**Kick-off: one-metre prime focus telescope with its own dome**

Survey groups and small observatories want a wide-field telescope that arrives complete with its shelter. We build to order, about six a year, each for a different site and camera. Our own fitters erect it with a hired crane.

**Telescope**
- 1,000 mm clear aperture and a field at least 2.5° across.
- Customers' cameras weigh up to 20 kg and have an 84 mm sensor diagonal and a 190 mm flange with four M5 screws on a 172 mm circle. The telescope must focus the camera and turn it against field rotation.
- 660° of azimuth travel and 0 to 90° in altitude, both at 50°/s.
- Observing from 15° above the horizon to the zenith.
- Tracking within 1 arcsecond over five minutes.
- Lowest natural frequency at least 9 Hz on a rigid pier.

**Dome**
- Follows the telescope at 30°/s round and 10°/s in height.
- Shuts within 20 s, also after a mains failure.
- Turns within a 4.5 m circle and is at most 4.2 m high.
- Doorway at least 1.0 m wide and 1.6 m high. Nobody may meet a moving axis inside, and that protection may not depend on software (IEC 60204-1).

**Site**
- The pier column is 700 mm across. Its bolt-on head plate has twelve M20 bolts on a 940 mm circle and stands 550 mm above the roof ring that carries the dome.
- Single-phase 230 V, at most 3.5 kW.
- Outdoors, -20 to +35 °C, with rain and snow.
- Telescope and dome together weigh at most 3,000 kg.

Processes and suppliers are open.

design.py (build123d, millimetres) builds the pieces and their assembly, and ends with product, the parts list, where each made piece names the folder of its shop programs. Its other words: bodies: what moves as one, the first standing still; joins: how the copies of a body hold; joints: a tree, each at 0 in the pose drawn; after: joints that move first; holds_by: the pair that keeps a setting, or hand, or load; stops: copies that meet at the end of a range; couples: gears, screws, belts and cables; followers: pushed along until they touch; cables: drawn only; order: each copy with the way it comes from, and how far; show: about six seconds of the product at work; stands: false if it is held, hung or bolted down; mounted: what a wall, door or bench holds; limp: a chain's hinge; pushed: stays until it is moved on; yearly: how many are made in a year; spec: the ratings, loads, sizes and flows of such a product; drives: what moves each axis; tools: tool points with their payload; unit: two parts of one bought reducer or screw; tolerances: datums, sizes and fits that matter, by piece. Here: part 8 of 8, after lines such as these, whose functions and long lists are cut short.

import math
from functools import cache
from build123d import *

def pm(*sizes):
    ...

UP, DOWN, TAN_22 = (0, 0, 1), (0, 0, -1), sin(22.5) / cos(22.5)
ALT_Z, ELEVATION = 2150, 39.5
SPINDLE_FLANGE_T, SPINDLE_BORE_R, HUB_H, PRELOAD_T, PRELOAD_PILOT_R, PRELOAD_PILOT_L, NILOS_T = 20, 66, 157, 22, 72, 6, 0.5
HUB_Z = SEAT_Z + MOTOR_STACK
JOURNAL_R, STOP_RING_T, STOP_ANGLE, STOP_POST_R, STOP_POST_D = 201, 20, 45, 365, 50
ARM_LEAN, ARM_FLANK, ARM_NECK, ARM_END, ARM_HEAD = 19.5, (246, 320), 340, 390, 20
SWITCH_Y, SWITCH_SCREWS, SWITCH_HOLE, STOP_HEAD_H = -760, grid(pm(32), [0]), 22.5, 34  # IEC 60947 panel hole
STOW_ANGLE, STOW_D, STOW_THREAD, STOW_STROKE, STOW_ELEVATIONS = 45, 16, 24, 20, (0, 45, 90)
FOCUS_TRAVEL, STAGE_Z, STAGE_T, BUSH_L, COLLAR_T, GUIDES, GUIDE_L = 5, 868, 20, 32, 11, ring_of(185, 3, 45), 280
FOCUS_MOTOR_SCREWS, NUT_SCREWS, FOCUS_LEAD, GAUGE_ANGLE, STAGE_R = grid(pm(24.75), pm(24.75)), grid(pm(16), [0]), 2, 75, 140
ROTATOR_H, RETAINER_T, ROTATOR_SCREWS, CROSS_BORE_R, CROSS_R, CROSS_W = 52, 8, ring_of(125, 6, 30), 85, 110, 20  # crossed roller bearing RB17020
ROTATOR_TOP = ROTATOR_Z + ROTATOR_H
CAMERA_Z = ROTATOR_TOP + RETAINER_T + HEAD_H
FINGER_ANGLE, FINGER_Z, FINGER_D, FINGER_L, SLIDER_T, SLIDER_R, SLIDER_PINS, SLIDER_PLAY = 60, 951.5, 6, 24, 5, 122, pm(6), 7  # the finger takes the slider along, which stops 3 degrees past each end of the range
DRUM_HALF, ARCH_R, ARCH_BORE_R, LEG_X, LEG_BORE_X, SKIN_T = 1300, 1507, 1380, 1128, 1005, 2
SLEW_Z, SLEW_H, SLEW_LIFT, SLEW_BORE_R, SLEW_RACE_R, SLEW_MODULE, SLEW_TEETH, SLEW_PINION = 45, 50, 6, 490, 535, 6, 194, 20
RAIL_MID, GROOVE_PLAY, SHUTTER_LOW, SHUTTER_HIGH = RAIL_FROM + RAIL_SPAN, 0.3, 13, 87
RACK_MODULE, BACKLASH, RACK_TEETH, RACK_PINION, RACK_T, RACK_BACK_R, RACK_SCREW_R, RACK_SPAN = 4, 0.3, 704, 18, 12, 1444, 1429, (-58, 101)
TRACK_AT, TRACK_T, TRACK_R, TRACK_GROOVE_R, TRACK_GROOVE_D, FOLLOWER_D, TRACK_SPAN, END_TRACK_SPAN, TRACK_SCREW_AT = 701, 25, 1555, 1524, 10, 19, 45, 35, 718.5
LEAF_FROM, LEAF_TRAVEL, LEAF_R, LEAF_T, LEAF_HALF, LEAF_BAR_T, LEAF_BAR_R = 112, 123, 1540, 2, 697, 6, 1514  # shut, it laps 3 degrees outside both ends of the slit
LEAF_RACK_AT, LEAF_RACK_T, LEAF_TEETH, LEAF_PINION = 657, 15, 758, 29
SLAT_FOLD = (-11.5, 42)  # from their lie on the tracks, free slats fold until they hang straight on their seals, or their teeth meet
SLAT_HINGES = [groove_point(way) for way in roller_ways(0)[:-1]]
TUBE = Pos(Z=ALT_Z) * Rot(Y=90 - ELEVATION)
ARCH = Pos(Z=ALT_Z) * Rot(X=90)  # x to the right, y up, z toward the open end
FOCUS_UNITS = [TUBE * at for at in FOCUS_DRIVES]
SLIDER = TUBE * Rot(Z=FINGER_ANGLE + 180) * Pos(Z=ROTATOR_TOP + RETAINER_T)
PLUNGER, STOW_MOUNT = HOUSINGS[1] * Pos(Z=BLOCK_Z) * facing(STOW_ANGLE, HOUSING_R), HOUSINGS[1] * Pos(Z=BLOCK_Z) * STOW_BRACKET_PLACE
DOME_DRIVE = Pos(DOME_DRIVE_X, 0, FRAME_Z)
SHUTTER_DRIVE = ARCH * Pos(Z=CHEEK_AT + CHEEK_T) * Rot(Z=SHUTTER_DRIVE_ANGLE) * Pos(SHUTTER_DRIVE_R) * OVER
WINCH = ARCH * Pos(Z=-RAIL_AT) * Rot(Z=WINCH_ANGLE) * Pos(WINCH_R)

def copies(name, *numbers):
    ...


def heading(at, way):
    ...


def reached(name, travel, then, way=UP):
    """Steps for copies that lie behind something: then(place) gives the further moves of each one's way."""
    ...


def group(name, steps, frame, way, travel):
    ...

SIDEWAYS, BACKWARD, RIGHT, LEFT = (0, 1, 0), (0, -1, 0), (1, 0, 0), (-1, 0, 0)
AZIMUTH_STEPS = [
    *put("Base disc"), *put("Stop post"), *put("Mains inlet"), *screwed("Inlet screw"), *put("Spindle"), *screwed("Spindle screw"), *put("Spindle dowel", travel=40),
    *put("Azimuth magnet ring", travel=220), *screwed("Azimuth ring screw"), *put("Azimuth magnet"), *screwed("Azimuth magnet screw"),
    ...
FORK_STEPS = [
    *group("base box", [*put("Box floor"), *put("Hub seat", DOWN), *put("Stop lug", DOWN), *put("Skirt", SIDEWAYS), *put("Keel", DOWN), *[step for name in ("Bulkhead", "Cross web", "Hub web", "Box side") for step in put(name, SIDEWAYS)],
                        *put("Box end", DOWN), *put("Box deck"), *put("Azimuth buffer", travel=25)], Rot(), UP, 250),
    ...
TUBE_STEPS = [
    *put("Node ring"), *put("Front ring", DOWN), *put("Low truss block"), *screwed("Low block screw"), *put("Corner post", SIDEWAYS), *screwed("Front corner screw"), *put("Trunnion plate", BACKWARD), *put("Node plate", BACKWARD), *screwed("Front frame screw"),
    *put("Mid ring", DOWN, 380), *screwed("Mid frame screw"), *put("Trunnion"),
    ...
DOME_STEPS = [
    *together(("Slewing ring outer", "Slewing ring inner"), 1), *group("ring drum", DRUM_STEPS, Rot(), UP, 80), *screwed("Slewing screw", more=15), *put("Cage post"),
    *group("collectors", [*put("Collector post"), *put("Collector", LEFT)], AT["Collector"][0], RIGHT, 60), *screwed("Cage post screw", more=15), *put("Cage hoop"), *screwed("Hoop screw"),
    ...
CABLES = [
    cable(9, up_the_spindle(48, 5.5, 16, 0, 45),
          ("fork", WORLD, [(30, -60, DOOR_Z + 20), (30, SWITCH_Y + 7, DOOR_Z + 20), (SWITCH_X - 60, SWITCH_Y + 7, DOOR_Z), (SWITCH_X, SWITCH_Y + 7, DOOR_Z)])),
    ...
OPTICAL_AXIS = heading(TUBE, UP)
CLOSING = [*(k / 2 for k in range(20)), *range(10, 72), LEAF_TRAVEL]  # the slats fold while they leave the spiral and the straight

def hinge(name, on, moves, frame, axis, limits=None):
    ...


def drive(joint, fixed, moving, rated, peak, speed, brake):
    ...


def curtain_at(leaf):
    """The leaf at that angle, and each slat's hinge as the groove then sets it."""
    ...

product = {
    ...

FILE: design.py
    "joints": [
        hinge("azimuth", "ground", "fork", Pos(Z=HUB_Z + HUB_H / 2), UP, [-330, 330]),
        hinge("stop ring", "fork", "stop ring", Pos(Z=HUB_Z + STOP_RING_T / 2), UP, pm(180 - ARM_LEAN)) | {"holds_by": "load"},
        hinge("altitude", "fork", "tube", ARCH, BACKWARD, [-ELEVATION, 90 - ELEVATION]),
        {"name": "stow pin", "type": "slide", "on": "fork", "moves": "stow pin", "at": list(PLUNGER.position), "axis": heading(PLUNGER, DOWN), "range": [0, STOW_STROKE],
         "after": {"altitude": STOW_ELEVATIONS[1] - ELEVATION}, "holds_by": ["Stow pin-1", "Stow plunger-1"]},
        {"name": "focus", "type": "slide", "on": "tube", "moves": "stage", "at": list((TUBE * Pos(Z=STAGE_Z)).position), "axis": OPTICAL_AXIS, "range": pm(FOCUS_TRAVEL)},
        *[hinge(f"focus screw {k}", "tube", f"focus screw {k}", at, OPTICAL_AXIS) for k, at in enumerate(FOCUS_UNITS, 1)],
        hinge("rotator", "stage", "rotator", TUBE * Pos(Z=ROTATOR_TOP - CROSS_W / 2), OPTICAL_AXIS, [-180, 180]),
        hinge("stop slider", "stage", "stop slider", SLIDER, OPTICAL_AXIS, pm(SLIDER_PLAY)) | {"holds_by": "load"},
        hinge("dome", "ground", "dome", Pos(Z=SLEW_Z + SLEW_H / 2), UP),
        hinge("dome pinion", "dome", "dome pinion", DOME_DRIVE, UP),
        hinge("shutter", "dome", "shutter", ARCH, BACKWARD, [SHUTTER_LOW - ELEVATION, SHUTTER_HIGH - ELEVATION]),
        hinge("shutter pinion", "shutter", "shutter pinion", SHUTTER_DRIVE, BACKWARD),
        hinge("leaf", "dome", "leaf", ARCH, BACKWARD, [-LEAF_TRAVEL, 0]),
        *[hinge(f"slat {k}", f"slat {k - 1}" if k > 1 else "leaf", f"slat {k}", ARCH * Pos(at), BACKWARD, [curtain_at(-LEAF_TRAVEL)[f"slat {k}"] + a for a in SLAT_FOLD]) | {"limp": True}
          for k, at in enumerate(SLAT_HINGES, 1)],
        hinge("leaf pinion", "dome", "leaf pinion", WINCH, BACKWARD),
    ],
    "stops": [
        {"joint": "focus", "at": -FOCUS_TRAVEL, "between": ["Ball bushing-1", "Lower collar-1"]}, {"joint": "focus", "at": FOCUS_TRAVEL, "between": ["Ball bushing-1", "Upper collar-1"]},
        *[{"joint": "stow pin", "at": at, "between": ["Stow pin-1", "Stow plunger-1"]} for at in (0, STOW_STROKE)],
    ],
    "couples": [
        *[{"follows": f"focus screw {k}", "drive": "focus", "ratio": -360 / FOCUS_LEAD, "between": [f"Focus screw-{k}", f"Focus nut-{k}"], "unit": True} for k in (1, 2, 3)],
        {"follows": "dome pinion", "drive": "dome", "ratio": SLEW_TEETH / SLEW_PINION, "between": ["Dome pinion-1", "Slewing ring outer-1"]},
        {"follows": "shutter pinion", "drive": "shutter", "ratio": -RACK_TEETH / RACK_PINION, "between": ["Shutter pinion-1", "Shutter rack-1"]},
        {"follows": "leaf pinion", "drive": "leaf", "ratio": LEAF_TEETH / LEAF_PINION, "between": ["Leaf pinion-1", "Leaf rack-1"]},
    ],
    "followers": [
        {"joint": "stop ring", "between": ["Azimuth stop ring-1", "Stop post-1"], "pushed": True},
        {"joint": "stop slider", "between": ["Stop slider-1", "Stop finger-1"], "pushed": True},
    ],
    "drives": [
        drive("azimuth", "Motor winding-1", "Azimuth magnet ring-1", 140, 271, 50, False),
        drive("altitude", "Motor winding-2", "Altitude magnet ring-1", 140, 271, 50, False),
        drive("focus", "Focus motor-1", "Focus screw-1", 1500, 3000, 5, True),
        drive("rotator", "Rotator stator-1", "Rotator rotor-1", 12, 30, 30, False),
        drive("dome", "Dome gearmotor-1", "Dome shaft-1", 900, 2000, 30, True),
        drive("shutter", "Shutter gearmotor-1", "Shutter shaft-1", 1100, 2400, 10, True),
        drive("leaf", "Leaf gearmotor-1", "Leaf shaft-1", 900, 2400, 10, True),
    ],
    "tools": [{"on": "Camera sleeve-1", "at": list((TUBE * Pos(Z=CAMERA_Z)).position), "payload_kg": 15.5}],  # 20 kg with the camera that is fitted; the five spare weights then go into the rear cage
    "cables": CABLES,
    "tolerances": {"together": [["Base disc", "Spindle"]]},
    "order": [*DOME_STEPS, *group("telescope", [*AZIMUTH_STEPS, *FORK_STEPS, *group("tube", TUBE_STEPS, Rot(), UP, 600),
                                    *reached("Housing screw", 200, lambda at: [(math.copysign(165, at.X) - at.X, 0, 0)]), *reached("Housing dowel", 200, lambda at: [(math.copysign(165, at.X) - at.X, 0, 0)], DOWN)], Rot(), BACKWARD, 2300)],
    "show": [
        {"move": {"azimuth": -35, "dome": -35, "altitude": 40, "shutter": 40, "rotator": 60}, "seconds": 2},
        {"move": {"focus": 4, "rotator": -120}, "seconds": 0.7},
        {"move": {"azimuth": 25, "dome": 25, "altitude": -22, "shutter": -22, "focus": -4, "rotator": 90}, "seconds": 2},
        {"move": {"azimuth": 0, "dome": 0, "altitude": 0, "shutter": 0, "focus": 0, "rotator": 0}, "seconds": 1},
        *[{"move": curtain_at(-b), "seconds": (b - a) / 80, "steady": True} for a, b in zip(CLOSING, CLOSING[1:])],
    ],
    "stands": False,
    # The site's pier carries the disc and its roof the ring; pier, roof and their bolts are left out
    "mounted": ["Base disc-1", "Slewing ring outer-1"],
    "spec": {"grams": 2350000, "size": [2 * TRACK_R, 2 * DRUM_HALF + STOP_HEAD_H, ALT_Z + TRACK_R], "volts": 230, "watts": 3500, "hot": dict.fromkeys(copies("Mirror heater"), 40)},
}
